**Background**
We supply hire fleets, councils and grounds contractors with mowing machines. Their staff still cut road banks and dam faces on foot, where a slip puts the operator beside the blade. We need a remote-controlled tracked slope mower that one person drives from safe ground. Hire customers are not mechanics, and there is no mains supply on site.

**Goals**
- Cut at least 500 mm wide, with the blade at 3,000 rpm.
- Cutting height adjustable from 55 mm or lower to 120 mm or higher, without tools, with no more than 150 N at the hand.
- Mow banks of 25° for two hours at a time, and climb short pitches of 35°.
- At least 2.5 km/h on level ground.
- If the radio link is lost, or a stop control on the machine is pressed, power to the blade is cut and the machine holds itself on a 35° slope.
- Cross a 100 mm kerb on the way to the bank.
- Batteries, if any, can be changed on site with the machine standing on its tracks.

**Constraints**
- 100 machines a year.
- For transport on a small trailer: at most 1,400 mm long, 1,200 mm wide, 650 mm high and 150 kg.
- Blade tip speed no higher than 96.5 m/s, the usual limit for rotary mowers.
- Any on-board electrics run at 24 V, to suit the fleets' chargers.
- Used and parked outdoors, in rain and wet grass.
- The maker is a small steel fabrication shop. It welds in jigs and has no moulds or press dies for this machine.

**Design reasoning**

**What the bank asks of the drives**

My first mass budget is 120 kg. The parts as laid out add up to about 137 kg, an estimate still to be weighed, so I size the drives for 137 kg, or 1,344 N. I take rolling drag as a tenth of the load on the ground.

- 25° slope: 1,344 × (0.423 + 0.091) = 691 N of thrust.
- 35° slope: 1,344 × (0.574 + 0.082) = 882 N.

The track's cords run at 148.5 mm radius, so each drive wheel needs 51 N·m and 65 N·m.

Turning costs more. There are no rollers between the end wheels, so I put all the weight at the ends of the 840 mm wheelbase. With a scrub coefficient of 0.7, a turn on the spot on the level adds 0.7 × 1,344 × 0.42 / 0.8 × 0.1485 = 73 N·m at each wheel.

**Petrol for the blade, electricity for the tracks**

The blade takes about 10 N·m at 3,000 rpm, or 3.1 kW. Two hours from lead-acid batteries at 36 Wh/kg would need over 170 kg of them. Lithium would be light enough, but it needs charging on site. So a 190 cc vertical-shaft petrol engine turns the blade.

Driving the tracks mechanically from that engine loses because of cutting height. The simplest blade drive hangs the blade on the crankshaft, so the engine rides up and down with the deck. Shafts or belts to the tracks would have to follow that movement; cables do it with a slack loop. A 28 V, 35 A alternator on the deck therefore feeds two 24 V gearmotors, with two 12 V, 14 Ah batteries as a buffer.

Each motor gives 2 N·m through a 50:1 worm reducer at 75 %, which is 75 N·m at the wheel and 120 N·m at peak. Free speed is 2,850 / 50 = 57 rpm, or 3.2 km/h.

**One blade between the tracks**

At 3,000 rpm the tip limit caps a blade at 614 mm. Two smaller blades would need extra spindles and belts. One blade, 559 mm across its cutting corners and 564 mm over its wings, runs at 89 m/s and beats the 500 mm target.

The deck is 616 mm across its lip and the tracks stand 640 mm apart, which leaves 12 mm each side. The deck is spun from 2.28 mm sheet. A rolled skirt would need about 1.9 m of weld, with its distortion; spinning needs only a former.

At the highest cut the skirt's lip stands 126 mm above the ground, and a boot or a stone could pass under it. So a toe bar of 31.75 mm square tube crosses the machine ahead of the deck, and another behind the gearmotors, each with its underside at 76 mm. From each bar a 5 mm rubber flap, slit into tongues, hangs to 35 mm above the ground. Bars and flaps are fixed to the frame, so they stay at that height at every cut. The bars' tops lie at 108 mm, so at the two highest cuts a gap of up to 126 - 108 = 18 mm stays open between their tops and the height of the lip. They lie within the tracks' outline, so a kerb meets the tracks first.

The blade hangs on a keyed adapter with a centre bolt, and two 6 mm pins drive it. A Z-section belt under the deck, on 112 and 56 mm pulleys, turns the alternator at 6,000 rpm inside a folded guard.

**Lifting a deck that carries the engine**

The deck with engine and alternator weighs about 33 kg by estimate. Hinging it at one end would tilt the cut by about 10° over the range. Instead two cross shafts carry four 62 mm arms, so the deck moves as a parallelogram, and a tie bar keeps the shafts in step.

The lever swings 90° through ten positions and takes the blade from 47 to 134 mm. With the arms level, the hand force is 33 × 9.81 × 62 / 239 = 84 N at mid-grip.

A 3 g bump puts 1,000 N on the deck and 62 N·m into the front shaft. At 12.6 mm diameter that is 158 MPa of shear, and about 238 MPa across a 5 mm pin hole. Mild steel would yield, so the shafts are hardened 42CrMo4. The lever's 5 mm spring pin sees 62 / 0.0126 = 4.9 kN per shear plane, against 8.8 kN rated.

**Tracks, tension and kerbs**

The track is a bought rubber belt with steel cords and 28 lugs at 93.3 mm pitch; ten pitches fit the drive wheel. Its toothed part is two acetal halves, 57 mm wide over the plate between them. Aluminium discs on both sides guide the 52 mm lugs. The wheel bolts clamp through steel sleeves, so the plastic carries no clamping load.

A threaded M20 rod pushes the idler axle from between its two wheels. I estimate 4.3 kN of track thrust when a kerb lifts the lower run, still to be tested. On the 63.5 × 31.75 × 2.1 mm outrigger that gives 4,300 × 190 / 6,260 = 131 MPa of bending at the rail, plus about 52 MPa of torsion. Together they make an equivalent 159 MPa, under the 235 MPa yield of S235; fatigue at that weld has still to be worked out. The drive wheel overhangs its gearbox, so the output runs in taper rollers. A steel trough under each motor catches the lower run after it has risen 37 mm.

**Built by saw, laser and brake**

At 100 a year the frame is sawn tube, mostly 31.75 mm square, and laser-cut plate, welded in a jig. Closed tubes get vent holes. Brackets are laser-cut and bent, with holes close to a bend drilled afterwards, and hubs, axles and pulleys are turned. Parts that would need moulds are bought: idler wheels, tracks and switchgear. Bores and threads stay masked when the steel is coated.

**Power, signals and stopping**

Current runs from the batteries through a plug, an 80 A fuse, an isolator and a contactor, then up the mast to a sealed aluminium control box. The receiver sits outside the metal. Engine and alternator have their own earth leads, so no current crosses a coated joint.

The stop button opens the circuits of the contactor coil and both brakes. A lost signal does the same, and either one earths the ignition. Each 3 N·m motor brake holds 3 × 50 = 150 N·m at the wheel; a 35° slope asks 57 N·m.

**Order of assembly and service**

1. Weld and coat the frame, then fit the bushes, lift shafts and lever.
2. Build the deck aside with engine, alternator, belt and guard; bring it in from below and bolt its four pivots.
3. Fit gearmotors, drive wheels and idlers, then lever the tracks on and tension them.
4. Slide the battery tray in from the rear, then fit the rubber flaps, batteries, control box and harness.
5. Fit the blade last.

The batteries slide out to the rear after one bolt and one plug.

**Check against the brief**

- Cut width: met, 559 mm. Tip speed: met, 89 m/s. Blade speed: 3,000 rpm isn't shown at full load, as blade and alternator can ask about 15 N·m of the engine's 10.8; a stronger engine or an automatic limit on ground speed has to be worked out.
- Cutting height: met, 47 to 134 mm. Hand force: 84 N on the estimated deck mass, to be tested.
- Two hours at 25°: missed on one filling. At 0.4 kg/kWh, usual for small engines, two hours at the engine's full 3.4 kW take about 3.6 litres of petrol; the tank as drawn holds under 1.3, so a larger one is needed. The rest is to be tested, once the engine's maker has given its limit for steady tilt. The motors draw about 37 A at 24 V, or 890 W, and brakes and controls about 40 W, against 980 W from the alternator. The alternator then takes about half the engine's torque, so the mower must go slower in thick grass.
- 35° pitches: drive torque is enough, 65 against 75 N·m. Grip isn't shown: climbing or standing there takes tan 35° = 0.70, all of the 0.7 I took for scrub, so a tread with more bite has to be found and tried on wet grass. Engine lubrication at that tilt is to be tested. A turn on the spot there needs about 126 N·m, just over the peak, so it must turn in an arc.
- Level speed: met, about 3.1 km/h under load.
- Stopping and holding: brake torque is enough; the whole chain is to be tested.
- 100 mm kerb: to be tested with the toe bars and flaps, and again once there are side guards. With the deck raised, the blade bolt clears the ground by 124 mm, but the motor troughs hang at 67 mm and will bear on the lifted tracks at the kerb's edge.
- Battery change on its tracks: to be tested, as the terminal boots pass under the rear cross member with only 1.3 mm to spare; the tolerances of batteries and welded frame must be added up against that.
- Size: met. Length is 1,186 mm with the idlers fully forward, width 1,004 mm over the axle ends, height 584 mm with the lever upright.
- Mass: about 137 kg by estimate against 150 kg, to be weighed with the larger tank, engine brake, side guards and upstands added.
- 24 V: met. Rain: to be tested.

I accept these weak spots. Each disc of the drive wheels has only three slots to shed mud. The tracks run outside the cut, so a strip about 220 mm wide stays uncut along a wall.

Three others can hurt someone, and all must be cured before release. A quick blade stop is missed: there is no blade brake or clutch, so the blade runs on for an estimated 6 s after a stop. The engine needs a brake that acts at every stop, with its stopping time measured; the spring that applies it, its 24 V release and their place on the deck have to be worked out. Guarding at the sides is missed too: stones can fly out over the track's lower run. A guard there must close the gap above the run, yet let the run rise at a kerb without cutting it, and that shape has to be worked out. At front and rear, stones can still fly out over the toe bars at the two highest cuts; each bar needs an upstand to at least the lip's 126 mm, clear of the deck and the battery tray. The model has none of these: no blade brake, no side guards and no upstands. Toe bars, flaps and side guards must all be tested at the highest cut for thrown stones and for a foot's reach, and at the lowest for staying out of blade and tracks, though they may press tall grass down ahead of the blade.

design.py (build123d, millimetres) builds the pieces and their assembly, and ends with product, the parts list, where each made piece names the folder of its shop programs. Its other words: bodies: what moves as one, the first standing still; joins: how the copies of a body hold; joints: a tree, each at 0 in the pose drawn; after: joints that move first; holds_by: the pair that keeps a setting, or hand, or load; stops: copies that meet at the end of a range; loops: pins that close a linkage; couples: gears, screws, belts and cables; followers: pushed along until they touch; rolls: how it runs on the floor; cables: drawn only; order: each copy with the way it comes from, and how far; show: about six seconds of the product at work; comes_out: pulls right out; along: threaded on before the wire is fixed; beside: lies by the product; in_place: wound, tied or threaded where it sits; yearly: how many are made in a year; spec: the ratings, loads, sizes and flows of such a product; drives: what moves each axis; tools: tool points with their payload; unit: two parts of one bought reducer or screw. Part 1 of 4:

FILE: design.py
"""Remote-controlled tracked slope mower. x runs to the rear from the idler axis, -y is the left side."""

import functools
import math

from build123d import *


SIDES = (-1, 1)  # left, right
UP = (Align.CENTER, Align.CENTER, Align.MIN)
DOWN = (Align.CENTER, Align.CENTER, Align.MAX)
X, Y, Z = Vector(1, 0, 0), Vector(0, 1, 0), Vector(0, 0, 1)

# Sheet and plate
THIN, SHEET, STRIP, FLAT, PLATE, HEAVY = 1.52, 1.9, 3.42, 4.76, 6.35, 9.53
FLAT_BEND_R = 5
M4_HOLE, M5_HOLE, M6_HOLE, M8_HOLE = 4.5, 5.5, 6.6, 9
M4_CLINCH_HOLE, M6_CLINCH_HOLE, STANDOFF_HOLE = 5.4, 8.75, 4.2
VENT_D = 5  # vents and drains each closed tube

# Tracks
WHEELBASE = 840
TRACK_Y = 400
TRACK_W = 160
WHEEL_R = 136
BAND, TREAD = 18, 12
AXLE_Z = WHEEL_R + BAND + TREAD
CORD_R = 148.5  # the steel cords in the band
PITCHES = 28
TRACK_PITCH = (2 * WHEELBASE + 2 * math.pi * CORD_R) / PITCHES
FIRST_LUG = 22  # behind the idler axis, on the top run
LUG_H, LUG_ROOT, LUG_TIP = 28, (36, 52), (16, 44)
SHOULDER = 10
WIDE_BLOCK = (-8, [(-21, -70), (20, -70), (20, -24), (7, -4), (-4, -4), (-6, -15), (-21, -16)])  # place along the pitch, outline
NARROW_BLOCK = (40, [(-9, -70), (9, -70), (9, -32), (-1, -4), (-9, -4)])
SIPE_W, SIPE_PITCH, SIPES = 2, 7.5, 7
SEAM_Y, SEAM_W, SEAM_DEEP = 38, 2, 1  # mould seams beside the lugs

# Frame
TUBE, TUBE_WALL, TUBE_R = 31.75, 2.1, 3
FRAME_TOP = 277
FRAME_Z = FRAME_TOP - TUBE / 2
RAIL_IN = 178
RAIL_OUT = RAIL_IN + TUBE
RAIL_Y = RAIL_IN + TUBE / 2
FRONT_X, FRONT_D, FRONT_WALL, FRONT_HALF = -75, 28.575, 3, 306
COPE_SET_BACK = 5
CAP_D, CAP_BORE, CAP_L, CAP_END = 34.925, 29, 66, 4
MIDDLE_X, REAR_X, REAR_HALF = 618, 889, 257  # front faces of the cross members
RAIL_L = REAR_X - FRONT_X
OUTRIGGER_W, OUTRIGGER_FRONT, OUTRIGGER_SLOPE = 63.5, 636, 30
OUTRIGGER_X = OUTRIGGER_FRONT + OUTRIGGER_W / 2
OUTRIGGER_Z = FRAME_TOP - TUBE / 2 / math.cos(math.radians(OUTRIGGER_SLOPE))  # its axis, at the rail
OUTRIGGER_L = (OUTRIGGER_Z - AXLE_Z) / math.sin(math.radians(OUTRIGGER_SLOPE))
OUTRIGGER_HEEL = 8  # its lower wall runs on under the rail
OUTRIGGER_NOTCH_Z = FRAME_TOP - TUBE - OUTRIGGER_Z  # the rail's underside, from that axis
KNEE_Y = RAIL_OUT + OUTRIGGER_L * math.cos(math.radians(OUTRIGGER_SLOPE))
BEAM_END = 482
BRACKET_T, BRACKET_EAR = 12.7, 42
BRACKET_X = OUTRIGGER_FRONT - BRACKET_T
GUSSET_X = -45
GUIDE_Y, GUIDE_H, GUIDE_SLOT = 290, 44, 17  # slotted guide of the idler axle
MAST_W, MAST_DEEP, MAST_X, MAST_TOP = 50.8, 25.4, 621.6, 445
MAST_PLATE_Z, MAST_PLATE_H = 405, 98
MAST_BOLT_Y, MAST_BOLT_Z, MAST_DRAIN = 18, 478, 10
POST_D, POST_X, POST_Y, POST_TOP = 34.925, 679, 250, 288
POST_FOOT = FRAME_TOP - (POST_Y - RAIL_OUT) * math.tan(math.radians(OUTRIGGER_SLOPE))
POST_SCREW = 9  # below the rim
ISOLATOR_R, ISOLATOR_H = 23, 14

# Idlers and tensioners
IDLER_W, IDLER_GAP, IDLER_WALL = 46, 64, 3.5
RIM_R, DISH_R, DISH_DEEP = 121, 104, 15
IDLER_RIBS, IDLER_BACK_RIBS, TYRE_NOTCHES = 4, 8, 90
BEARING_BORE, BEARING_D, BEARING_W, BEARING_RING, BEARING_SEAL = 20, 47, 14, 28.6, 40  # 6204
IDLER_HUB_R, IDLER_CONE_R = 30, 44
SEAT_SHOULDER_D, SEAT_LIP = 41, 1.5
TYRE_BEAD = [(RIM_R, 16), (RIM_R + 5, 14), (RIM_R + 5, IDLER_W - 14), (RIM_R, IDLER_W - 16)]  # keys the tyre to the rim
IDLER_IN = TRACK_Y - IDLER_GAP / 2 - IDLER_W
IDLER_OUT = TRACK_Y + IDLER_GAP / 2 + IDLER_W
RING_SEAT = 27  # shoulders bear on the inner rings only
AXLE_D, JOURNAL = 31.75, BEARING_BORE - 0.02
AXLE_BODY = IDLER_IN - GUIDE_Y - HEAVY
AXLE_JOURNAL = AXLE_BODY + IDLER_OUT - IDLER_IN - 1
AXLE_STUD, AXLE_STUD_L, AXLE_TIP, AXLE_TIP_L = 16, 35, 12, 25
AXLE_WASHER = (30, 13, 6)  # DIN 7349, covers the inner ring's face
TOMMY_D, TOMMY_Z = 8, 9  # a bar through the axle holds it while its nuts are turned
SPACER_D, SPACER_BORE, EYE_BORE = 25.4, 20.2, 20.5
STRUT_D, STRUT_WALL, STRUT_L, STRUT_SET_BACK = 28.575, 4, 168, 9
ROD_D, ROD_PITCH, ROD_L, ROD_NUT_H = 20, 2.5, 540, 18
TAKE_UP, RETRACT = 14, 36  # travel of the idler, forward and back

# Drive wheels
TEETH, SPROCKET_T, SPROCKET_R, SPROCKET_BORE = 10, 25.4, WHEEL_R, 136  # the teeth carry the band with the discs
POCKET_PLAY, POCKET_R = 2.5, 7
WHEEL_BOLTS, WHEEL_BOLT_R, WHEEL_BOLT_HOLE = 6, 82, 8.4
WHEEL_SLEEVE_D, WHEEL_SLEEVE_BORE, WHEEL_SLEEVE_HOLE = 12.7, 8.2, 12.6  # the bolts clamp through steel sleeves, not through the acetal
DISC_EDGE_R = 2
KIDNEY_R, KIDNEY_W, KIDNEY_ARC = 59, 26, 56
HUB_PLATE_D, HUB_D, HUB_PILOT = 190, 50.8, 44
HUB_L = 2 * SPROCKET_T + PLATE
DISC_Y = HUB_L / 2 + PLATE / 2
OUTPUT_D, OUTPUT_KEY, OUTPUT_KEY_L, HUB_KEYWAY = 20, 6, 50, 2.8  # DIN 6885
WHEEL_TURN = math.degrees((FIRST_LUG - WHEELBASE) % TRACK_PITCH / CORD_R)  # a pocket stands under the first lug on the wheel

# Gearmotors
GEAR_Y, WORM_DROP, GEAR_RATIO = 309, 50, 50
GEAR_FOOT = GEAR_Y - REAR_HALF - HEAVY
GEAR_BOLT = 42
GEAR_SHOULDER = TRACK_Y - DISC_Y - PLATE / 2 - GEAR_Y
GEAR_END = GEAR_SHOULDER + HUB_L + 2 * PLATE - 1
GEAR_SEAT = 14
OUTPUT_BEARING_D, OUTPUT_BEARING_BORE, OUTPUT_BEARING_W = 52, 25, 16.25  # taper rollers 30205, face to face: the wheel overhangs them with the track's pull
MOTOR_D, MOTOR_FACE, MOTOR_L, BRAKE_L = 84, 72, 150, 42
FREEWHEEL = (5, 35, 120, 68)  # x, y inboard, height, reach

# A trough under each motor takes the track's lower run when a stone lifts it
TROUGH_L, TROUGH_HALF, TROUGH_R, TROUGH_SIDE, TROUGH_DRAIN = 224, 46, 3.5, 22, (40, 14)
TROUGH_LIP, TROUGH_LIP_ANGLE, TROUGH_BOLT_X = 25, 30, 18
TROUGH_Z = AXLE_Z - WORM_DROP - TROUGH_HALF - STRIP
GUARD_LUG_W, GUARD_LUG_H, GUARD_LUG_BOLT = OUTRIGGER_W - 2 * TUBE_R, 27, 15
GUARD_LUG_YS = [GEAR_Y + k * (TROUGH_HALF + STRIP + FLAT / 2) for k in SIDES]  # inner, outer
GUARD_LUG_TOPS = [2 * OUTRIGGER_Z - FRAME_TOP - (y + FLAT / 2 - RAIL_OUT) * math.tan(math.radians(OUTRIGGER_SLOPE)) for y in GUARD_LUG_YS]

# Toe bars at front and rear, each with a rubber flap; heights on the flap are measured from the bar's middle
TOE_BAR_X, TOE_BAR_TOP = (-80, REAR_X + TUBE), AXLE_Z - GEAR_BOLT - 16  # the rear one lies under the motor plates
FLAP_T, FLAP_TOP, FLAP_FOOT, FLAP_STRIP_W = 5, 12, -57, 20
FLAP_SLITS, FLAP_SLIT = 11, (2, 40)
FLAP_BOLT_YS = (-240, -80, 80, 240)

# Deck lift
LIFT_X = (-37, 432)
LIFT_BAR, LIFT_D = 12.7, 12.6  # hardened and ground
SHAFT_TUBE_D, SHAFT_TUBE_BORE, SHAFT_TUBE_L, SHAFT_TUBE_Y = 22.225, 16, 24, 181
LIFT_Z = FRAME_TOP + SHAFT_TUBE_D / 2
BUSH_FLANGE, BUSH_FLANGE_D, BUSH_BORE = 1.5, 20, 12.85
COLLAR_D, COLLAR_BORE, COLLAR_L, CROSS_PIN = 20.637, 12.7, 14, 5
LEVER_HUB_D = 25.4  # its pin carries the whole deck
LINK_W, ARM_L, CRANK_L, CRANK_LEAN = 25.4, 62, 57, 15
SLEEVE_D, SLEEVE_BORE, SLEEVE_L, SLEEVE_FLANGE, SLEEVE_FLANGE_D = 12, 8.2, 6.4, 1.5, 19.05
PIVOT_PLAY = (SLEEVE_L - FLAT) / 2
PIVOT_HOLE = SLEEVE_D + 0.4
ARM_COLLAR_Y = SHAFT_TUBE_Y - BUSH_FLANGE - 0.7 - COLLAR_L / 2
ARM_Y = ARM_COLLAR_Y - COLLAR_L / 2 - FLAT / 2
LUG_OUT = ARM_Y - FLAT / 2 - SLEEVE_FLANGE - PIVOT_PLAY
CRANK_COLLAR_Y = -(SHAFT_TUBE_Y + SHAFT_TUBE_L + 1 + COLLAR_L / 2)
CRANK_Y = CRANK_COLLAR_Y - COLLAR_L / 2 - FLAT / 2
TIE_Y = CRANK_Y + FLAT + SLEEVE_FLANGE + PIVOT_PLAY
TIE_X = [x + CRANK_L * math.sin(math.radians(CRANK_LEAN)) for x in LIFT_X]
TIE_Z = LIFT_Z + CRANK_L * math.cos(math.radians(CRANK_LEAN))
PIVOT_X = [x + ARM_L for x in LIFT_X]
SECTOR_R, LATCH_R, LATCH_HOLE, NOTCH_HOLE = 84, 74, 6.2, 7
NOTCHES, NOTCH_STEP, FIRST_NOTCH = 10, 10, -5
LAST_NOTCH = FIRST_NOTCH + (NOTCHES - 1) * NOTCH_STEP
LEVER_LEAN = FIRST_NOTCH + 4 * NOTCH_STEP
LEVER_W, LEVER_L, GRIP_FROM, GRIP_D, GRIP_WALL = 19.05, 293, 185, 19.05, 1.6
LEVER_IN = RAIL_OUT + FLAT + 1.5
LEVER_Y = LEVER_IN + HEAVY / 2
LEVER_HUB_Y = LEVER_IN + HEAVY + COLLAR_L / 2
CLEVIS_REACH = 15
PIN_D, PIN_GRIP, PIN_TIP, PIN_EYE, BALL_D, BALL_OUT = 6, 25, 10, 6, 2.5, 0.6
SHAFT_LEFT = CRANK_Y - FLAT / 2 - 1
SHAFT_RIGHT = (LEVER_HUB_Y + COLLAR_L / 2, SHAFT_TUBE_Y + SHAFT_TUBE_L + 1)
COLLAR_YS = (CRANK_COLLAR_Y, -ARM_COLLAR_Y, ARM_COLLAR_Y)
SHAFT_PINS = ((*COLLAR_YS, LEVER_HUB_Y), COLLAR_YS)

# Deck; places on it are measured from the crankshaft
DECK_X, DECK_Z = 275, 198
DECK_R, DECK_DEEP, DECK_T, DECK_CORNER = 305, 112, 2.28, 16
DECK_LIP, DECK_LIP_H = 3, 8  # the skirt's flare, which passes between the tracks at the lowest cut
CRANK_HOLE, ALTERNATOR_HOLE = 60, 48
LUG_H_DECK = LIFT_Z - DECK_Z
HANGER_BOLT = (15, 134)
LUG_FOOT, LUG_BOLT = (48, 46), (12, 30)
ENGINE_CIRCLE = 203  # three-bolt base of walk-behind engines
ENGINE_BOLTS = [(ENGINE_CIRCLE / 2 * math.cos(math.radians(a)), ENGINE_CIRCLE / 2 * math.sin(math.radians(a))) for a in (0, 120, 240)]
HANGER_BOLTS = [(PIVOT_X[0] - DECK_X + HANGER_BOLT[0], s * HANGER_BOLT[1]) for s in SIDES]
LUG_BOLTS = [(PIVOT_X[1] - DECK_X + k * LUG_BOLT[0], s * (LUG_OUT - LUG_BOLT[1])) for s in SIDES for k in SIDES]

# Belt drive and blade
BELT_CENTRES, BELT_Z = 252.5, -28
ALTERNATOR_HOLE_X = BELT_CENTRES + 5  # the middle of the alternator's swing
ENGINE_PULLEY, ALTERNATOR_PULLEY, PULLEY_W = 112, 56, 16
BELT_W, BELT_H, BELT_PITCH_H, BELT_ANGLE = 10, 6, 2, 40  # Z section, as it lies straight
GROOVE_W, GROOVE_DEEP = 8.5, 9  # ISO 4183 groove Z: its width at the datum line, and its depth
GROOVE_ANGLE = {ENGINE_PULLEY: 38, ALTERNATOR_PULLEY: 34}  # ISO 4183: the belt's flanks close up as it bends
CRANKSHAFT_D, CRANKSHAFT_L, CRANK_KEY, CRANK_KEY_L = 22.2, 80, 4.76, 52  # 7/8 inch crankshaft, 3/16 inch key
ENGINE_HUB_D, ENGINE_HUB, ALTERNATOR_HUB_D, ALTERNATOR_HUB = 44, 14, 30, 4  # of the pulleys; the first points down, the second up
CRANK_SHOULDER, CRANK_KEY_FLOOR = BELT_Z + PULLEY_W / 2, CRANKSHAFT_D / 2 - CRANK_KEY * 0.6
CRANK_KEY_Z = CRANK_SHOULDER - 2 - CRANK_KEY_L / 2
SET_SCREW, SET_SCREW_L, SET_SCREW_Z = 6, 8, (PULLEY_W + ENGINE_HUB) / 2  # holds the engine's pulley on the key
ALTERNATOR_SHAFT, ALTERNATOR_KEY = 17, 5
BORE_PLAY = 0.03
ADAPTER_D, ADAPTER_L, ADAPTER_FLANGE_D, ADAPTER_FLANGE = 44, 49, 69.85, 10
ADAPTER_FLOOR, ADAPTER_HOLE = 20, 10  # the blade bolt clamps this floor against the crankshaft's end
RUN_OUT_D, RUN_OUT_Z = 6, ADAPTER_FLOOR + 4  # the keyway ends in a cross hole
DRIVE_PIN, DRIVE_PIN_R = 6, 26
DRIVE_PIN_HOLE = DRIVE_PIN - 0.02  # reamed: a press fit on ISO 2338 m6 pins
BLADE_Z = -CRANKSHAFT_L - ADAPTER_FLOOR - STRIP
BLADE_HALF, BLADE_W, BLADE_EDGE, BLADE_EDGE_FROM, BLADE_BEVEL = 278, 44, 29, 150, 30
WING_L, WING_W, WING_ANGLE, WING_R = 90, 28, 25, 10
BLADE_BOLT, BLADE_BOLT_L = 9.525, 50.8  # 3/8-24 UNF
GUARD_HALF, GUARD_DEEP, GUARD_FROM, GUARD_TO, GUARD_FLANGE, GUARD_R = 71, 58, -78, 291, 26, 2
GUARD_GAP, GUARD_END_R = 0.5, 300.5  # the deck's top and skirt close it
GUARD_BOLTS = [(x, s * 86) for s in SIDES for x in (70, 132)]

# Alternator and its mounts
ALTERNATOR_D, ALTERNATOR_EAR, ALTERNATOR_TOP = 120, 84, 159
EAR_T, LOWER_EAR_Z = 12, 38
ALTERNATOR_EARTH, ALTERNATOR_OUTPUT = Vector(46, -22, ALTERNATOR_TOP + 6), Vector(-22, 42, ALTERNATOR_TOP)
BOOT_NECK_R, BOOT_NECK_L, BOOT_NECK_Z = 8, 34, 15
FIELD_SOCKET = Vector(ALTERNATOR_D / 2 + 3, 0, 142)
PILLAR_D, PILLAR_THREAD, PILLAR_TAP_DRILL, PILLAR_DRILLED = 22.225, 22, 8.5, 30
PILLAR_L = ALTERNATOR_TOP - EAR_T - FLAT
BRACKET_FROM, BRACKET_TO, BRACKET_H, BRACKET_FOOT = -60, 14, 117, 42
BRACKET_OUT = -ALTERNATOR_EAR - PILLAR_D / 2 - FLAT
BRACKET_BOLTS = [(BELT_CENTRES + x, -80) for x in (-48, -24)]
STAY_FROM, STAY_STEP, STAY_TO = -102, -44, 46  # slotted arm that sets the belt
BELT_SLACKEN, BELT_TIGHTEN = 3, 10.5  # degrees about the pillar: 4 mm for a short belt, 15 mm of take-up; the belt goes on with the small pulley
STAY_BOLTS = [(BELT_CENTRES + x, ALTERNATOR_EAR) for x in (-90, -68)]
DECK_BOLTS = HANGER_BOLTS + LUG_BOLTS + BRACKET_BOLTS + STAY_BOLTS

# Engine, from its mounting face
COWL_R, COWL_FOOT, COWL_TOP, COWL_NOSE = 121, 140, 230, -256
ENGINE_LEFT, CLEANER_TOP, TANK_TOP = -155, 214, 210
GRILLE_R, GRILLE_H, GRILLE_DISC = 112, 34, 37
CLEANER_KNOB, FUEL_CAP, DIPSTICK, STARTER_TURN = (-175, -108), (113, -108), (124, 92), 52
CYLINDER_Z, HEAD_X = 72, -218
PLUG_AT, PLUG_WAY, PLUG_L = Vector(HEAD_X + 4, 46, 110), Vector(-9, 4, 3.5).normalized(), 68
GRILLE_SCREW_R, GRILLE_SCREW_Z, GRILLE_SCREWS = 100, 5, (-144, -83, -13, 154)
CHOKE_SCREWS = [(-244, y, 110) for y in (-128, -92)]
EXHAUST_AT, EXHAUST_RISE, EXHAUST_REACH = Vector(-210, 108, 90), 50, 18  # it blows forward and up, over the lift shaft and clear of the frame
ENGINE_EARTH, KILL_TAB = Vector(20, 92, 45), Vector(0, 86, 72)  # a bare tapped boss, and the magneto's terminal
EARTH_SCREW, EARTH_THREAD = 6, 14

# Battery bay; x in it is measured from the middle cross member's rear face
BAY_X = MIDDLE_X + TUBE
BAY_HALF, BAY_FLANGE, BAY_SIDE_L, BAY_JOINT_Z, BAY_FLOOR_Z = 82, 24, 176, 152, 131  # the floor is above the deck's lip at every height of cut
BAY_FRONT = TUBE_R + SHEET - TUBE  # inner face of the front wall
COVER_R, TRAY_R, TRAY_L = 6, 2, 260
COVER_TAB, COVER_TAB_H, COVER_TAB_Z = 16, 33, 224
WALL_FOOT, BULKHEAD_X = 18, 49  # the contactor has a closed room between front wall and bulkhead
BAY_BOLTS = [(x, s * (BAY_HALF + 13)) for s in SIDES for x in (20, 156)]
GROMMET_AT, GROMMET_HOLE, GROMMET_BORE = (25, 40), 40, 32
SIDE_GROMMET_AT, SIDE_GROMMET_HOLE, SIDE_GROMMET_BORE = (16, 195), 30, 24  # x and z, in both sides
MOTOR_GROMMET_AT, MOTOR_GROMMET_HOLE, MOTOR_GROMMET_BORE = (-10, 228), 25, 19  # in the left side
BATTERY_L, BATTERY_W, BATTERY_H, BATTERY_LID = 151, 98, 100, 25  # they lie across the bay and slide out under the rear cross member
BATTERY_X, BATTERY_Z = BULKHEAD_X + SHEET + BATTERY_W, BAY_FLOOR_Z + SHEET
TERMINAL_X, TERMINAL_Y, TERMINAL_D, TERMINAL_H = 62, 30, 12, 8  # both at one end
STRAP_W, STRAP_R, STRAP_HOOK, STRAP_BOLT_X, STRAP_END = 25.4, 3.5, 8, 281, 293
PAD_L, PAD_W, PAD_T = 180, 12.7, 6.35
PAD_ROOM = BAY_HALF - SHEET - BATTERY_L / 2
STRAP_TOP = BATTERY_H + PAD_ROOM + STRIP
SWITCHGEAR_FOOT, SWITCHGEAR_EAR = 4, 6  # switchgear
CONTACTOR_SIZE, CONTACTOR_AT = (52, 50, 34), (10, 162)  # y and z, inside the front wall
CONTACTOR_STUDS = [(s * 14, CONTACTOR_SIZE[1] / 2, CONTACTOR_SIZE[2] / 2) for s in SIDES]  # in, out
FUSE_SIZE, FUSE_AT = (50, 56, 36), (76, 201)  # x and z, on the cover's right side
SOCKET_SIZE, SOCKET_AT, BATTERY_PLUG_L, BATTERY_PLUG_NOSE = (36, 48, 20), (152, 201), 32, (30, 15, 12)

# Control box; places in it are measured from the middle of its underside
BOX_L, BOX_W, BOX_H, BOX_R = 272, 100, 79, 2
BOX_X, BOX_Z = MAST_X + MAST_DEEP + BOX_W / 2, 453
BOX_SCREW_Y, BOX_SCREW_Z = 121, 42
MOUNT_W, MOUNT_H, MOUNT_R = 63.5, 50, 3.5
FLOOR_HALF, FLOOR_Z = BOX_W / 2 - SHEET - 0.3, 3  # floor, glands, board and stop button
BEAD_W, BEAD_H = 6, 2.5
GLAND_SIZES = {25: (30, 30, 10), 16: (19, 23, 8), 12: (15, 21, 8)}  # across flats, height, length of thread
GLAND_NUTS, GLAND_PLAY = {25: (32, 6), 16: (22, 5), 12: (18, 5)}, 0.2
MOTOR_CABLE, LOOM_CABLE, SUPPLY_CABLE, RECEIVER_CABLE = 14, 7, 16, 4
GLAND_X, GLAND_YS, GLAND_THREADS = -27, (-14, 24, 62, 106, -70), (25, 16, 25, 25, 12)  # left motor, loom, supply, right motor, vent
BOARD_L, BOARD_W, BOARD_T, BOARD_X, STANDOFF_L = 240, 54, 1.6, 17, 6
BOARD_HOLES = [(x, y) for x in (-23, 23) for y in (-116, -36, 36, 116)]
GAP_PAD_L, GAP_PAD_W, GAP_PAD_T, GAP_PAD_X = 62, 27, 5, BOARD_X + 5.5  # one under each bridge leads its heat into the floor
BRIDGE_X, MOTOR_PLUG, BRAKE_PLUG, POLE = 78, (0, 14), (34, -11), 3.6  # on the board; these two plugs from the middle of their bridge
PLUS_STUD, MINUS_STUD, LOOM_PLUG, STOP_PLUG, RECEIVER_PLUG = (25, 18), (9, 18), (-8, 19), (-35.5, 11), (-23, -21)
STOP_Y, STOP_Z, STOP_HOLE = 0, 45, 22.3
RECEIVER_Y, RECEIVER_Z, RECEIVER_LEAD, RECEIVER_THREAD = -98, 70, (-62, 44), 12
OUTER_TIE_Y, INNER_TIE_Y, INNER_TIE_LOOP = 166, -98, 21

# Transmitter
RADIO_AT, RADIO_W, RADIO_H, RADIO_DEEP, RADIO_LEAN = (685, -583, 0), 184, 168, 50, 12
STICK_X, STICK_Z = 50, 108


def at(point, axis, x_dir=None):
    """A place whose z runs along axis."""
    return Plane(origin=point, z_dir=axis, x_dir=x_dir or (Y if abs(axis.X) > 0.9 else X)).location


def upright(x, y, z, lean=0):
    """A place for a plate drawn in side view, leaning to the rear."""
    return Location((x, y, z), (0, lean, 0)) * Rot(90, 0, 0)


def rounded(corners):
    """A polygon from corners (x, y) or (x, y, radius)."""
    with BuildSketch() as outline:
        with BuildLine():
            Polyline(*[c[:2] for c in corners], close=True)
        make_face()
        for x, y, *radius in corners:
            if radius:
                fillet(outline.vertices().sort_by_distance((x, y, 0))[0], radius[0])
    return outline.sketch


def bent(path, t, r):
    """The section of bent sheet: path is its left face, r the inner radius."""
    points = [Vector(p) for p in path]
    ways = [(b - a).normalized() for a, b in zip(points, points[1:])]
    left, right = [], []
    for p, a, b in zip(points, ways[:1] + ways, ways + ways[-1:]):
        q = p + (a + b).cross(Z) * (t / (1 + a.dot(b)))
        radii = ((r,), (r + t,)) if a.cross(b).Z > 1e-6 else ((r + t,), (r,)) if a.cross(b).Z < -1e-6 else ((), ())
        left.append((p.X, p.Y, *radii[0]))
        right.append((q.X, q.Y, *radii[1]))
    return rounded(right + left[::-1])


def turned(profile):
    """A round piece from its half section, corners (radius, z) or (radius, z, fillet)."""
    with BuildPart() as piece:
        with BuildSketch(Plane.XZ):
            add(rounded(profile))
        revolve(axis=Axis.Z)
    return piece.part


def ring(outer, bore, length, edge=0.0):
    with BuildPart() as piece:
        Cylinder(outer / 2, length, align=UP)
        Cylinder(bore / 2, length, align=UP, mode=Mode.SUBTRACT)
        if edge:
            chamfer(piece.edges().filter_by(GeomType.CIRCLE), edge)
    return piece.part


def box_tube(width, height, start, end):
    """Rectangular tube along y."""
    with BuildPart() as tube:
        with BuildSketch(Plane.XZ.offset(-start)):
            RectangleRounded(width, height, TUBE_R)
            RectangleRounded(width - 2 * TUBE_WALL, height - 2 * TUBE_WALL, TUBE_R - TUBE_WALL, mode=Mode.SUBTRACT)
        extrude(amount=start - end)
    return tube.part


def keyway(bore, width, depth):
    """The outline of a hub's keyway, along x."""
    with BuildSketch() as slot:
        Rectangle(bore / 2 + depth, width, align=(Align.MIN, Align.CENTER))
    return slot.sketch


def ears(size):
    """Where the two screws of a piece of switchgear lie, from its middle."""
    return [k * (size[0] / 2 + SWITCHGEAR_EAR) for k in SIDES]


# Frame: one weldment


def make_side_rail():
    with BuildPart() as rail:
        add(box_tube(TUBE, TUBE, COPE_SET_BACK, RAIL_L))
        Cylinder(FRONT_D / 2, 2 * TUBE, rotation=(0, 90, 0), mode=Mode.SUBTRACT)  # cope for the front tube
        with Locations((0, RAIL_L / 2, 0)):
            Cylinder(VENT_D / 2, TUBE, align=DOWN, mode=Mode.SUBTRACT)
    return rail.part


def make_front_tube():
    with BuildPart() as tube:
        Cylinder(FRONT_D / 2, 2 * FRONT_HALF, rotation=(90, 0, 0))
        Cylinder(FRONT_D / 2 - FRONT_WALL, 2 * FRONT_HALF, rotation=(90, 0, 0), mode=Mode.SUBTRACT)
        Cylinder(VENT_D / 2, TUBE, align=DOWN, mode=Mode.SUBTRACT)
    return tube.part


def make_tube_cap():
    with BuildPart() as cap:
        Cylinder(CAP_D / 2, CAP_L, align=UP)
        chamfer(cap.edges().sort_by(Axis.Z)[0], 2)
        with Locations((0, 0, CAP_END)):
            Cylinder(CAP_BORE / 2, CAP_L, align=UP, mode=Mode.SUBTRACT)
    return cap.part


def cross_member(half):
    with BuildPart() as member:
        add(box_tube(TUBE, TUBE, -half, half))
        Cylinder(VENT_D / 2, TUBE, align=DOWN, mode=Mode.SUBTRACT)
    return member.part


def make_middle_cross_member():
    return cross_member(RAIL_IN)


def make_rear_cross_member():
    return cross_member(REAR_HALF)


def toe_bar(half):
    with BuildPart() as bar:
        add(cross_member(half))
        with Locations(*[at((0, y, 0), X) for y in FLAP_BOLT_YS]):
            Cylinder(M6_HOLE / 2, 2 * TUBE, mode=Mode.SUBTRACT)
    return bar.part


def make_front_toe_bar():
    return toe_bar(FRONT_HALF)


def make_rear_toe_bar():
    """Ends short of the gearmotors, which come in from below."""
    return toe_bar(REAR_HALF + PLATE)


def make_outrigger():
    """Its mitred end is deeper than the rail, so it is notched round the rail's lower corner and welded on all four sides."""
    with BuildPart() as tube:
        add(box_tube(OUTRIGGER_W, TUBE, -TUBE, OUTRIGGER_L + TUBE))
        split(bisect_by=Plane((0, -OUTRIGGER_HEEL, 0), z_dir=Y.rotate(Axis.X, OUTRIGGER_SLOPE)))
        split(bisect_by=Plane((0, OUTRIGGER_L, 0), z_dir=-Y.rotate(Axis.X, OUTRIGGER_SLOPE / 2)))
        with Locations(Rot(OUTRIGGER_SLOPE, 0, 0) * Pos(0, 0, OUTRIGGER_NOTCH_Z)):
            Box(2 * OUTRIGGER_W, TUBE, 2 * TUBE, align=(Align.CENTER, Align.MAX, Align.MIN), mode=Mode.SUBTRACT)
    return tube.part


def make_outrigger_beam():
    with BuildPart() as tube:
        add(box_tube(OUTRIGGER_W, TUBE, -TUBE, BEAM_END - KNEE_Y))
        split(bisect_by=Plane((0, 0, 0), z_dir=Y.rotate(Axis.X, -OUTRIGGER_SLOPE / 2)))
        with Locations((0, TUBE, 0)):
            Cylinder(VENT_D / 2, TUBE, align=DOWN, mode=Mode.SUBTRACT)
    return tube.part


def make_beam_end_plate():
    with BuildPart() as plate:
        with BuildSketch():
            RectangleRounded(OUTRIGGER_W, TUBE, TUBE_R)
        extrude(amount=FLAT / 2, both=True)
    return plate.part


def make_strut_bracket():
    """Takes the tension rod."""
    top, inner, outer = TUBE / 2 + 4, -30, 72
    with BuildPart() as bracket:
        with BuildSketch():
            add(rounded([(inner, top, 4), (inner, -BRACKET_EAR + 8, 7), (inner + 15, -BRACKET_EAR + 8, 7), (inner + 15, -top, 4), (outer - 18, -top, 6),
                         (outer - 18, -BRACKET_EAR, 8), (outer, -BRACKET_EAR, 8), (outer, top - 8, 4), (28, top - 8, 6), (16, top, 6)]))
            Circle(ROD_D / 2, mode=Mode.SUBTRACT)
        extrude(amount=BRACKET_T / 2, both=True)
    return bracket.part


def make_motor_plate():
    """Drawn about the drive axis."""
    front, rear = OUTRIGGER_FRONT + OUTRIGGER_W - WHEELBASE, REAR_X + TUBE - WHEELBASE
    top, waist, foot = FRAME_TOP - AXLE_Z, 76, -GEAR_BOLT - 16
    with BuildPart() as plate:
        with BuildSketch():
            add(rounded([(front, waist), (front, waist - 28), (front + 40, waist - 28, 30), (foot, foot, 14), (rear + TUBE / 2, foot), (rear, foot + 30, 10), (rear, top, 3),
                         (rear - TUBE, top, 3), (rear - TUBE, waist, 8)]))
            with GridLocations(2 * GEAR_BOLT, 2 * GEAR_BOLT, 2, 2):
                Circle(M8_HOLE / 2, mode=Mode.SUBTRACT)
            Circle(30, mode=Mode.SUBTRACT)
        extrude(amount=HEAVY / 2, both=True)
    return plate.part


def make_motor_gusset():
    """Braces the motor plate against the rear cross member; drawn from their corner."""
    reach, drop = 80, FRAME_TOP - TUBE - AXLE_Z + GEAR_BOLT + 10
    with BuildPart() as gusset:
        with BuildSketch():
            add(rounded([(0, 0), (-reach, 0), (-reach, -8, 4), (-12, -drop, 4), (0, -drop)]))
        extrude(amount=PLATE / 2, both=True)
    return gusset.part


def make_guard_lug():
    """Hangs from the outrigger; drawn from its top edge."""
    half = GUARD_LUG_W / 2
    with BuildPart() as lug:
        with BuildSketch():
            add(rounded([(half, 0), (-half, 0), (-half, -GUARD_LUG_H, 6), (half, -GUARD_LUG_H, 6)]))
            with Locations(*[(k * TROUGH_BOLT_X, -GUARD_LUG_BOLT) for k in SIDES]):
                Circle(M6_HOLE / 2, mode=Mode.SUBTRACT)
        extrude(amount=FLAT / 2, both=True)
    return lug.part


def make_idler_gusset():
    """Drawn outward from the rail's lower outer corner."""
    reach, drop = GUIDE_Y - RAIL_OUT, FRAME_TOP - TUBE - AXLE_Z
    with BuildPart() as gusset:
        with BuildSketch():
            add(rounded([(-TUBE + 4, 0), (-TUBE + 4, -20, 8), (reach - 36, -drop - GUIDE_H / 2 + 4, 10), (reach, -drop - GUIDE_H / 2 + 4),
                         (reach, -drop + GUIDE_H / 2 - 4), (12, 12, 4), (0, 12), (0, 0)]))
        extrude(amount=HEAVY / 2, both=True)
    return gusset.part


def make_axle_guide():
    """Its nose reaches down to the front toe bar."""
    nose, foot = TOE_BAR_X[0], TOE_BAR_TOP - AXLE_Z
    with BuildPart() as guide:
        with BuildSketch():
            add(rounded([(nose - TUBE / 2, foot), (nose + TUBE / 2, foot), (GUSSET_X, -GUIDE_H / 2, 12), (RETRACT + 24, -GUIDE_H / 2, 12),
                         (RETRACT + 24, GUIDE_H / 2, 12), (GUSSET_X - 14, GUIDE_H / 2, 5)]))
            with Locations(((RETRACT - TAKE_UP) / 2, 0)):
                SlotOverall(RETRACT + TAKE_UP + AXLE_STUD, GUIDE_SLOT, mode=Mode.SUBTRACT)
        extrude(amount=HEAVY / 2, both=True)
    return guide.part


def make_shaft_tube():
    return ring(SHAFT_TUBE_D, SHAFT_TUBE_BORE, SHAFT_TUBE_L, 0.5)


def make_sector():
    """Ten heights; the horn at each end stops the lever's clevis."""
    def horn(angle, side):
        beside = lambda across, r: Vector(side * (LEVER_W / 2 + across), r).rotate(Axis.Z, -angle)
        return [(p.X, p.Y) for p in (beside(0, SECTOR_R - 8), beside(0, SECTOR_R + 5), beside(7, SECTOR_R + 4), beside(7, SECTOR_R - 8))]

    foot = FRAME_TOP - 16 - LIFT_Z
    front, rear = horn(FIRST_NOTCH, -1), horn(LAST_NOTCH, 1)
    with BuildPart() as sector:
        with BuildSketch():
            Circle(SECTOR_R)
            add(rounded([front[3], (-15, 0), (-15, foot, 4), (rear[3][0] - 12, foot, 6), rear[3], rear[2], (2 * SECTOR_R, 2 * SECTOR_R), front[2]]), mode=Mode.INTERSECT)
            add([rounded(front[::-1]), rounded(rear)])
            Circle(LIFT_D / 2 + 1, mode=Mode.SUBTRACT)
            with PolarLocations(LATCH_R, NOTCHES, 90 - LAST_NOTCH, NOTCHES * NOTCH_STEP):
                Circle(NOTCH_HOLE / 2, mode=Mode.SUBTRACT)
        extrude(amount=FLAT / 2, both=True)
    return sector.part


def make_mast():
    with BuildPart() as mast:
        add(box_tube(MAST_W, MAST_DEEP, 0, MAST_TOP - FRAME_TOP))
        with Locations((0, MAST_DRAIN, 0)):
            Cylinder(VENT_D / 2, MAST_DEEP, align=DOWN, mode=Mode.SUBTRACT)
    return mast.part


def make_mast_plate():
    with BuildPart() as plate:
        with BuildSketch():
            RectangleRounded(MAST_W, MAST_PLATE_H, 2, align=(Align.CENTER, Align.MIN))
            with Locations(*[(s * MAST_BOLT_Y, MAST_BOLT_Z - MAST_PLATE_Z) for s in SIDES]):
                Circle(M6_HOLE / 2, mode=Mode.SUBTRACT)
        extrude(amount=FLAT / 2, both=True)
    return plate.part


def make_isolator_post():
    height = POST_TOP - POST_FOOT
    with BuildPart() as post:
        with Locations((0, 0, -POST_D)):
            add(ring(POST_D, POST_D - 2 * TUBE_WALL, height + POST_D))
        split(bisect_by=Plane((0, 0, 0), z_dir=Z.rotate(Axis.X, -OUTRIGGER_SLOPE)))
        with Locations(at((0, 0, height - POST_SCREW), Y)):
            Cylinder(M5_HOLE / 2, POST_D, align=UP, mode=Mode.SUBTRACT)
    return post.part


def make_battery_cover():
    """Its sides run on under the middle cross member to the front wall."""
    top, low, out = FRAME_TOP + SHEET - BAY_JOINT_Z, SHEET, BAY_HALF + BAY_FLANGE
    side = Plane(origin=(0, 0, -BAY_JOINT_Z), x_dir=X, z_dir=-Y)
    with BuildPart() as cover:
        with BuildSketch(Plane.YZ.offset(BAY_FRONT)):
            add(bent([(-out, low), (-BAY_HALF, low), (-BAY_HALF, top), (BAY_HALF, top), (BAY_HALF, low), (out, low)], SHEET, COVER_R))
        extrude(amount=BAY_SIDE_L - BAY_FRONT)
        with Locations((-TUBE / 2, 0, top)):
            Box(TUBE, 2 * out, TUBE + SHEET + 0.5, align=DOWN, mode=Mode.SUBTRACT)
        with BuildSketch(Plane.XY.offset(top)):  # the top runs on to the rear cross member
            Rectangle(REAR_X + TUBE - TUBE_R - BAY_X, 2 * (BAY_HALF - COVER_R - SHEET - 2), align=(Align.MIN, Align.CENTER))
        extrude(amount=-SHEET)
        with BuildSketch(*[side.offset(s * (BAY_HALF - SHEET / 2)) for s in SIDES]):
            with Locations((BAY_SIDE_L, COVER_TAB_Z)):
                RectangleRounded(2 * COVER_TAB, COVER_TAB_H, 3)
        extrude(amount=SHEET / 2, both=True)
        with BuildSketch(side):
            with Locations(SIDE_GROMMET_AT):
                Circle(SIDE_GROMMET_HOLE / 2)
        extrude(amount=out, both=True, mode=Mode.SUBTRACT)
        with BuildSketch(side):
            with Locations(MOTOR_GROMMET_AT):
                Circle(MOTOR_GROMMET_HOLE / 2)
        extrude(amount=out, mode=Mode.SUBTRACT)
        with BuildSketch(side):
            with Locations(*[(x, z + ear) for (x, z), size in ((FUSE_AT, FUSE_SIZE), (SOCKET_AT, SOCKET_SIZE)) for ear in ears(size)]):
                Circle(M4_CLINCH_HOLE / 2)
        extrude(amount=-out, mode=Mode.SUBTRACT)
        with Locations(*[(x, y, low) for x, y in BAY_BOLTS]):
            Hole(M6_HOLE / 2, SHEET)
        with Locations((*GROMMET_AT, top)):
            Hole(GROMMET_HOLE / 2, SHEET)
    return cover.part


def make_bay_front_wall():
    """Its foot turns under the tray's front edge; drawn from the inner corner."""
    with BuildPart() as wall:
        with BuildSketch(Plane.XZ):
            add(bent([(WALL_FOOT, -SHEET), (-SHEET, -SHEET), (-SHEET, FRAME_TOP - TUBE - BAY_FLOOR_Z)], SHEET, TRAY_R))
        extrude(amount=BAY_HALF, both=True)
        with Locations(*[at((0, CONTACTOR_AT[0] + ear, CONTACTOR_AT[1] - BAY_FLOOR_Z), X) for ear in ears(CONTACTOR_SIZE)]):
            Hole(M4_HOLE / 2, SHEET)
    return wall.part


def make_bay_bulkhead():
    """Stops the batteries and takes the strap's hook; drawn from the tray's floor."""
    half, step, top, play = BAY_HALF - SHEET, BAY_JOINT_Z + COVER_R - BATTERY_Z, FRAME_TOP - BATTERY_Z, 0.6
    right = [(half - play, play, TRAY_R), (half - play, step), (half, step + 4), (half, top, COVER_R + 1)]
    with BuildPart() as bulkhead:
        with BuildSketch():
            add(rounded(right + [(-y, *rest) for y, *rest in right[::-1]]))
            with Locations((0, STRAP_TOP)):
                Rectangle(STRAP_W + 2 * play, STRIP + 2 * play, align=(Align.CENTER, Align.MAX), mode=Mode.SUBTRACT)
        extrude(amount=SHEET / 2, both=True)
    return bulkhead.part


# Tracks


def on_track(s):
    """The place on the band's inner face that lies s along the cords from the top of the idler, and whether it is on a wheel."""
    half = WHEELBASE + math.pi * CORD_R
    lower, s = divmod(s % (2 * half), half)
    turn = math.degrees(max(s - WHEELBASE, 0) / CORD_R)
    run = Location((WHEELBASE, 0, 0), (0, 180, 0)) if lower else Location()
    return run * Location((min(s, WHEELBASE), 0, 0), (0, turn, 0)) * Pos(0, 0, WHEEL_R), turn > 0


def tread_block(outline, curved):
    top, edge = BAND + TREAD, TRACK_W / 2
    with BuildPart() as block:
        with BuildSketch(Plane.XY.offset(top)):
            add(rounded([(x, -edge - 5 if y == -edge + SHOULDER else y) for x, y in outline]))
        extrude(amount=-TREAD - 4, taper=-9)
        with BuildSketch(Plane.YZ):
            add(rounded([(-edge + 1, BAND - 5), (10, BAND - 5), (10, top + 1), (-edge + SHOULDER + 1, top + 1), (-edge + 1, BAND + 1)]))
            with Locations(*[(-edge + SHOULDER + SIPE_PITCH * (k + 1), top) for k in range(SIPES)]):
                Rectangle(SIPE_W, 3, mode=Mode.SUBTRACT)
        extrude(amount=TRACK_PITCH, both=True, mode=Mode.INTERSECT)
        if curved:
            with Locations((0, 0, -WHEEL_R)):
                Cylinder(AXLE_Z - 0.2, 2 * TRACK_W, rotation=(90, 0, 180), mode=Mode.INTERSECT)
    return block.part


def drive_lug():
    with BuildPart() as lug:
        with BuildSketch(Plane.XY.offset(2)):
            RectangleRounded(*LUG_ROOT, 5)
        with BuildSketch(Plane.XY.offset(-LUG_H)):
            RectangleRounded(*LUG_TIP, 5)
        loft()
    return lug.part


def make_track():
    lug, mouldings = drive_lug(), []
    blocks = {(shift, curved): tread_block(outline, curved) for shift, outline in (WIDE_BLOCK, NARROW_BLOCK) for curved in (False, True)}
    for k in range(PITCHES):
        s = FIRST_LUG + k * TRACK_PITCH
        mouldings.append(on_track(s)[0] * lug)
        for shift, _ in (WIDE_BLOCK, NARROW_BLOCK):
            for half in SIDES:  # the two halves of the tread are the same, turned round
                place, curved = on_track(s + half * shift)
                mouldings.append(place * Rot(0, 0, 90 - 90 * half) * blocks[shift, curved])
    with BuildPart() as track:
        with BuildSketch(Plane.XZ):
            with Locations((WHEELBASE / 2, 0)):
                SlotCenterToCenter(WHEELBASE, 2 * (WHEEL_R + BAND))
                SlotCenterToCenter(WHEELBASE, 2 * WHEEL_R, mode=Mode.SUBTRACT)
        extrude(amount=TRACK_W / 2, both=True)
        with BuildSketch(*[Plane.XZ.offset(s * SEAM_Y) for s in SIDES]):
            with Locations((WHEELBASE / 2, 0)):
                SlotCenterToCenter(WHEELBASE, 2 * (WHEEL_R + SEAM_DEEP))
        extrude(amount=SEAM_W / 2, both=True, mode=Mode.SUBTRACT)
        add(Compound(mouldings))
    return track.part


# Idlers, each bought complete with its tyre, bearings and spacer; tensioners


def wheel_rib(end, root, high, low):
    """A drafted rib that stands on z = root; it falls and thins from the hub outward."""
    with BuildPart() as rib:
        for r, tip, foot in ((IDLER_HUB_R - 1, high, 3.5), (end, low, 1.6)):
            half = foot - abs(tip - root) * math.tan(math.radians(1))
            with BuildSketch(Plane.YZ.offset(r)):
                add(rounded([(-foot, root), (foot, root), (half, tip), (-half, tip)]))
        loft(ruled=True)
    return rib.part


def make_idler_wheel():
    """Its show face lies at z = IDLER_W. Each bearing is moulded in between two shoulders."""
    w, web, face, shoulder = IDLER_WALL, IDLER_W - DISH_DEEP, IDLER_W - 2, SEAT_SHOULDER_D / 2
    with BuildPart() as wheel:
        add(turned([(shoulder, -SEAT_LIP), (IDLER_HUB_R, -SEAT_LIP), (IDLER_HUB_R, web - w), (DISH_R + w - 2, web - w, 6), (DISH_R + w, face - w), (RIM_R - w, face - w),
                    (RIM_R - w, 2), (RIM_R, 2), *TYRE_BEAD, (RIM_R, face, 2), (DISH_R, face, 3), (DISH_R - 2, web, 3), (IDLER_CONE_R, web, 8), (IDLER_HUB_R, web + 9),
                    (IDLER_HUB_R, IDLER_W + SEAT_LIP, 1.5), (shoulder, IDLER_W + SEAT_LIP)]))
        with PolarLocations(0, IDLER_RIBS):
            add(wheel_rib(DISH_R + 1, web - 1, face, web + 5))
        with PolarLocations(0, IDLER_BACK_RIBS, 180 / IDLER_BACK_RIBS):
            add(wheel_rib(RIM_R - 2, web - w + 1, 6, 12))
        with Locations((0, 0, 0), (0, 0, IDLER_W - BEARING_W)):
            Cylinder(BEARING_D / 2, BEARING_W, align=UP, mode=Mode.SUBTRACT)
    return wheel.part


def make_idler_tyre():
    with BuildPart() as tyre:
        add(turned([(RIM_R, 2), (WHEEL_R, 2, 3), (WHEEL_R, IDLER_W - 2, 7), (RIM_R, IDLER_W - 2), *TYRE_BEAD[::-1]]))
        with BuildSketch(Plane.XY.offset(IDLER_W - 3.5)):
            with PolarLocations(WHEEL_R - 3, TYRE_NOTCHES, 2):
                Rectangle(9, 1.2)
        extrude(amount=2, mode=Mode.SUBTRACT)
    return tyre.part


def make_bearing_outer_ring():
    """With the balls, and the seals that lie back from its faces."""
    with BuildPart() as race:
        add(ring(BEARING_D, BEARING_RING + 0.2, BEARING_W))
        with Locations((0, 0, 0), (0, 0, BEARING_W)):
            Cylinder(BEARING_SEAL / 2, 1.2, mode=Mode.SUBTRACT)
    return race.part


def axle_section():
    stud, tip, end = AXLE_STUD / 2, AXLE_TIP / 2, AXLE_JOURNAL + AXLE_TIP_L
    return [(0, -AXLE_STUD_L), (stud - 1.5, -AXLE_STUD_L), (stud, -AXLE_STUD_L + 1.5), (stud, 0), (AXLE_D / 2, 0), (AXLE_D / 2, AXLE_BODY - 5),
            (RING_SEAT / 2, AXLE_BODY - 2), (RING_SEAT / 2, AXLE_BODY), (JOURNAL / 2, AXLE_BODY), (JOURNAL / 2, AXLE_JOURNAL - 1), (JOURNAL / 2 - 1, AXLE_JOURNAL),
            (tip, AXLE_JOURNAL), (tip, end - 1.2), (tip - 1.2, end), (0, end)]


def make_idler_axle():
    with BuildPart() as axle:
        add(turned(axle_section()))
        with Locations(at((0, 0, TOMMY_Z), Y)):
            Cylinder(TOMMY_D / 2, AXLE_D + 2, mode=Mode.SUBTRACT)
    return axle.part


def make_bearing_spacer():
    return ring(SPACER_D, SPACER_BORE, IDLER_W - 2 * BEARING_W, 0.3)


def make_tension_eye():
    with BuildPart() as eye:
        Cylinder(AXLE_D / 2, IDLER_GAP)
        chamfer(eye.edges().filter_by(GeomType.CIRCLE), (AXLE_D - RING_SEAT) / 2)
        Cylinder(EYE_BORE / 2, IDLER_GAP, mode=Mode.SUBTRACT)
    return eye.part


def make_tension_tube():
    with BuildPart() as tube:
        with Locations(at((STRUT_SET_BACK, 0, 0), X)):
            add(ring(STRUT_D, STRUT_D - 2 * STRUT_WALL, STRUT_L - STRUT_SET_BACK))
        Cylinder(AXLE_D / 2, 2 * STRUT_D, mode=Mode.SUBTRACT)  # cope for the eye
    return tube.part


# Drive wheels


def guide_disc_blank():
    with BuildPart() as disc:
        with BuildSketch():
            Circle(WHEEL_R)
            Circle(OUTPUT_D / 2 + 0.2, mode=Mode.SUBTRACT)
            add(keyway(OUTPUT_D, OUTPUT_KEY + 1, 3), mode=Mode.SUBTRACT)  # passes over the key
            with PolarLocations(WHEEL_BOLT_R, WHEEL_BOLTS, 90):
                Circle(WHEEL_BOLT_HOLE / 2, mode=Mode.SUBTRACT)
            with PolarLocations(0, 3, 30):
                SlotArc(Edge.make_circle(KIDNEY_R, start_angle=-KIDNEY_ARC / 2, end_angle=KIDNEY_ARC / 2), KIDNEY_W, mode=Mode.SUBTRACT)
        extrude(amount=PLATE / 2, both=True)
    return disc.part


def make_guide_disc():
    """Its rim is rounded, so that it cuts neither the band nor the lugs."""
    with BuildPart() as disc:
        add(guide_disc_blank())
        fillet(disc.edges().filter_by(GeomType.CIRCLE).group_by(SortBy.RADIUS)[-1], DISC_EDGE_R)
    return disc.part


def sprocket_outline():
    floor, flank = WHEEL_R - LUG_H - POCKET_PLAY, (LUG_ROOT[0] - LUG_TIP[0]) / 2 / LUG_H + 0.2
    tip, beyond = LUG_TIP[0] / 2 + POCKET_PLAY, SPROCKET_R + 2
    mouth = tip + flank * (beyond - floor)
    with BuildSketch() as outline:
        Circle(SPROCKET_R)
        with PolarLocations(0, TEETH, 90):
            add(rounded([(floor, -tip, POCKET_R), (beyond, -mouth), (beyond, mouth), (floor, tip, POCKET_R)]), mode=Mode.SUBTRACT)
        fillet(outline.vertices().filter_by(lambda v: Vector(v).length > SPROCKET_R - 0.1), 5)
    return outline.sketch


def make_sprocket():
    with BuildPart() as sprocket:
        with BuildSketch():
            add(sprocket_outline())
            Circle(SPROCKET_BORE / 2, mode=Mode.SUBTRACT)
            with PolarLocations(WHEEL_BOLT_R, WHEEL_BOLTS, 90):
                Circle(WHEEL_SLEEVE_HOLE / 2, mode=Mode.SUBTRACT)
        extrude(amount=SPROCKET_T / 2, both=True)
    return sprocket.part


def make_hub_plate():
    with BuildPart() as plate:
        with BuildSketch():
            Circle(HUB_PLATE_D / 2)
            Circle(HUB_PILOT / 2 + 0.15, mode=Mode.SUBTRACT)
            with PolarLocations(WHEEL_BOLT_R, WHEEL_BOLTS, 90):
                Circle(WHEEL_BOLT_HOLE / 2, mode=Mode.SUBTRACT)
            with PolarLocations(52, WHEEL_BOLTS):
                Circle(15, mode=Mode.SUBTRACT)
        extrude(amount=PLATE / 2, both=True)
    return plate.part


def make_wheel_hub():
    bore, end = (OUTPUT_D + BORE_PLAY) / 2, HUB_L / 2
    with BuildPart() as hub:
        add(turned([(bore + 0.5, -end), (HUB_D / 2, -end), (HUB_D / 2, -PLATE / 2), (HUB_PILOT / 2, -PLATE / 2), (HUB_PILOT / 2, end - 1), (HUB_PILOT / 2 - 1, end),
                    (bore + 0.5, end), (bore, end - 0.5), (bore, -end + 0.5)]))
        extrude(keyway(OUTPUT_D, OUTPUT_KEY, HUB_KEYWAY), amount=end, both=True, mode=Mode.SUBTRACT)
    return hub.part


def make_hub_washer():
    return ring(32, M8_HOLE, PLATE)

def make_motor_guard():
    """Drawn from the middle of its underside, y outboard."""
    out, end, tops = TROUGH_HALF + STRIP, TROUGH_L / 2, [top - TROUGH_Z for top in GUARD_LUG_TOPS]
    lip, half = Vector(TROUGH_LIP, 0).rotate(Axis.Z, TROUGH_LIP_ANGLE), GUARD_LUG_W / 2 + 3
    side = end - 2 * STRIP
    with BuildPart() as guard:
        with BuildSketch(Plane.YZ):
            add(bent([(out, TROUGH_SIDE), (out, 0), (-out, 0), (-out, TROUGH_SIDE)], STRIP, TROUGH_R))
        extrude(amount=side, both=True)
        with BuildSketch(Plane.XZ):
            add(bent([(end + lip.X, lip.Y), (end, 0), (-end, 0), (-end - lip.X, lip.Y)], STRIP, TROUGH_R))
        extrude(amount=TROUGH_HALF - TROUGH_R - STRIP, both=True)
        for k, top in zip(SIDES, tops):
            with BuildSketch(Plane.XZ.offset(-k * (out - STRIP / 2))):
                add(rounded([(-side, TROUGH_SIDE), (side, TROUGH_SIDE), (half, top - 3, 6), (-half, top - 3, 6)]))
                with Locations(*[(i * TROUGH_BOLT_X, top - GUARD_LUG_BOLT) for i in SIDES]):
                    Circle(M6_CLINCH_HOLE / 2, mode=Mode.SUBTRACT)
            extrude(amount=STRIP / 2, both=True)
        with BuildSketch():
            with GridLocations(TROUGH_L / 4, 0, 3, 1):
                SlotOverall(*TROUGH_DRAIN)
        extrude(amount=STRIP, mode=Mode.SUBTRACT)
    return guard.part


# Flaps on the toe bars


def make_stone_flap():
    """Slit into tongues that give way to grass."""
    with BuildPart() as flap:
        with BuildSketch():
            with Locations((0, FLAP_FOOT)):
                Rectangle(2 * FRONT_HALF, FLAP_TOP - FLAP_FOOT, align=(Align.CENTER, Align.MIN))
                with GridLocations(2 * FRONT_HALF / (FLAP_SLITS + 1), 0, FLAP_SLITS, 1):
                    Rectangle(*FLAP_SLIT, align=(Align.CENTER, Align.MIN), mode=Mode.SUBTRACT)
            with Locations(*[(y, 0) for y in FLAP_BOLT_YS]):
                Circle(M6_HOLE / 2, mode=Mode.SUBTRACT)
        extrude(amount=FLAP_T)
    return flap.part


def make_flap_strip():
    """Clamps the flap to its bar."""
    with BuildPart() as strip:
        with BuildSketch():
            RectangleRounded(2 * FRONT_HALF, FLAP_STRIP_W, 3)
            with Locations(*[(y, 0) for y in FLAP_BOLT_YS]):
                Circle(M6_HOLE / 2, mode=Mode.SUBTRACT)
        extrude(amount=STRIP)
    return strip.part


# Gearmotor: one bought unit, its inside


def make_right_gearbox_case():
    worm = at((0, 0, -WORM_DROP), X)
    with BuildPart() as case:
        with BuildSketch(Plane.XZ.offset(-34)):
            Circle(58)
        extrude(amount=34 + GEAR_FOOT - 6)
        fillet(case.edges().sort_by(Axis.Y)[-1], 10)
        with BuildSketch(Plane.XZ.offset(GEAR_FOOT)):
            RectangleRounded(2 * GEAR_BOLT + 22, 2 * GEAR_BOLT + 22, 11)
        extrude(amount=-20)
        with Locations(at((0, 0, 0), Y)):
            Cylinder(24, 44, align=UP)  # seal housing
        with Locations(worm):
            Cylinder(25, 124)
        with Locations(worm * Pos(0, 0, -MOTOR_FACE)):
            Cylinder(MOTOR_D / 2, 10, align=UP)
        with Locations(at((-22, 0, 62), X)):
            Cylinder(20, 110)  # freewheel clutch
        with Locations((FREEWHEEL[0], -FREEWHEEL[1], 40)):
            Cylinder(7, 22, align=UP)
        with Locations(at((0, 0, 0), Y)):
            Cylinder(45, 2 * GEAR_SEAT, mode=Mode.SUBTRACT)
            Cylinder(OUTPUT_BEARING_D / 2, 2 * (GEAR_SEAT + OUTPUT_BEARING_W), mode=Mode.SUBTRACT)
            Cylinder(20, 50, align=UP, mode=Mode.SUBTRACT)
        with Locations(worm * Pos(0, 0, 52)):
            Cylinder(14, 130, align=DOWN, mode=Mode.SUBTRACT)
        with Locations(at((0, -GEAR_FOOT, 0), Y)):
            with GridLocations(2 * GEAR_BOLT, 2 * GEAR_BOLT, 2, 2):
                Cylinder(4, 18, align=UP, mode=Mode.SUBTRACT)
    return case.part


def make_left_gearbox_case():
    with BuildPart() as case:
        add(mirror(make_right_gearbox_case(), Plane.XZ, mode=Mode.PRIVATE))
    return case.part


def make_output_shaft():
    """With its bronze worm wheel."""
    tail = 1 - GEAR_SEAT - OUTPUT_BEARING_W
    with BuildPart() as shaft:
        add(turned([(0, tail), (12.48, tail), (12.48, -GEAR_SEAT + 0.1), (16, -GEAR_SEAT + 0.1), (16, -10), (40, -10), (40, 10), (16, 10),
                    (16, GEAR_SEAT - 0.1), (12.48, GEAR_SEAT - 0.1), (12.48, GEAR_SHOULDER), (OUTPUT_D / 2, GEAR_SHOULDER), (OUTPUT_D / 2, GEAR_END - 0.5),
                    (OUTPUT_D / 2 - 0.5, GEAR_END), (4, GEAR_END), (4, GEAR_END - 22), (0, GEAR_END - 22)]))
        with BuildSketch(Plane.YZ.offset(OUTPUT_D / 2 - 3.5)):
            with Locations((0, TRACK_Y - GEAR_Y)):
                SlotOverall(OUTPUT_KEY_L, OUTPUT_KEY, rotation=90)
        extrude(amount=OUTPUT_KEY, mode=Mode.SUBTRACT)
    return shaft.part


def make_output_seal():
    """25 x 40 x 7, its lip as it stands before fitting."""
    return turned([(13.5, 0), (11.8, 1.5), (13.5, 4), (13.5, 7), (20.15, 7), (20.15, 0), (18.5, 0), (18.5, 5), (15.5, 5), (15.5, 0)])


def make_motor_stator():
    """Can, magnets and end bell, along z from the gearbox's flange."""
    r = MOTOR_D / 2
    with BuildPart() as stator:
        add(turned([(r - 4, 0), (r, 0), (r, MOTOR_L, 4), (7, MOTOR_L), (7, MOTOR_L - 2), (14, MOTOR_L - 2), (14, MOTOR_L - 10), (r - 4, MOTOR_L - 10),
                    (r - 4, 116), (31, 116), (31, 14), (r - 4, 14)]))
    return stator.part


def make_motor_armature():
    """Worm, core, commutator and brake disc on one shaft."""
    f = MOTOR_FACE
    return turned([(0, -50), (5.98, -50), (5.98, -42), (7.5, -42), (7.5, -24), (9.5, -24), (9.5, 24), (7.5, 24), (7.5, f + 15), (30.3, f + 15), (30.3, f + 115), (15, f + 117),
                   (15, f + 134), (7.5, f + 134), (7.5, f + MOTOR_L - 10.1), (5.98, f + MOTOR_L - 10.1), (5.98, f + MOTOR_L + 1), (28, f + MOTOR_L + 1),
                   (28, f + MOTOR_L + 6), (0, f + MOTOR_L + 6)])


def make_motor_brake():
    with BuildPart() as brake:
        add(turned([(31, 0), (39, 0), (39, BRAKE_L, 6), (0, BRAKE_L), (0, 6.3), (31, 6.3)]))
        with Locations(at((0, 30, BRAKE_L / 2), Y)):
            Cylinder(10, 20, align=UP)  # cable entry
    return brake.part


def make_freewheel_lever():
    with BuildPart() as lever:
        with BuildLine(Plane.XZ) as path:
            FilletPolyline((0, 62), (0, FREEWHEEL[2]), (FREEWHEEL[3], FREEWHEEL[2]), radius=10)
        with BuildSketch(Plane.XY.offset(62)):
            Circle(4)
        sweep(path=path.line)
    return lever.part


def make_freewheel_knob():
    return turned([(0, 0), (5, 0), (7, 20, 4), (0, 20)])


# Deck lift


def lift_shaft(k):
    with BuildPart() as shaft:
        with BuildSketch(Plane.XZ.offset(-SHAFT_LEFT)):
            Circle(LIFT_D / 2)
        extrude(amount=SHAFT_LEFT - SHAFT_RIGHT[k])
        chamfer(shaft.edges().filter_by(GeomType.CIRCLE), 0.5)
        with Locations(*[(0, y, 0) for y in SHAFT_PINS[k]]):
            Cylinder(CROSS_PIN / 2, 2 * LIFT_D, mode=Mode.SUBTRACT)
    return shaft.part


def make_front_lift_shaft():
    return lift_shaft(0)
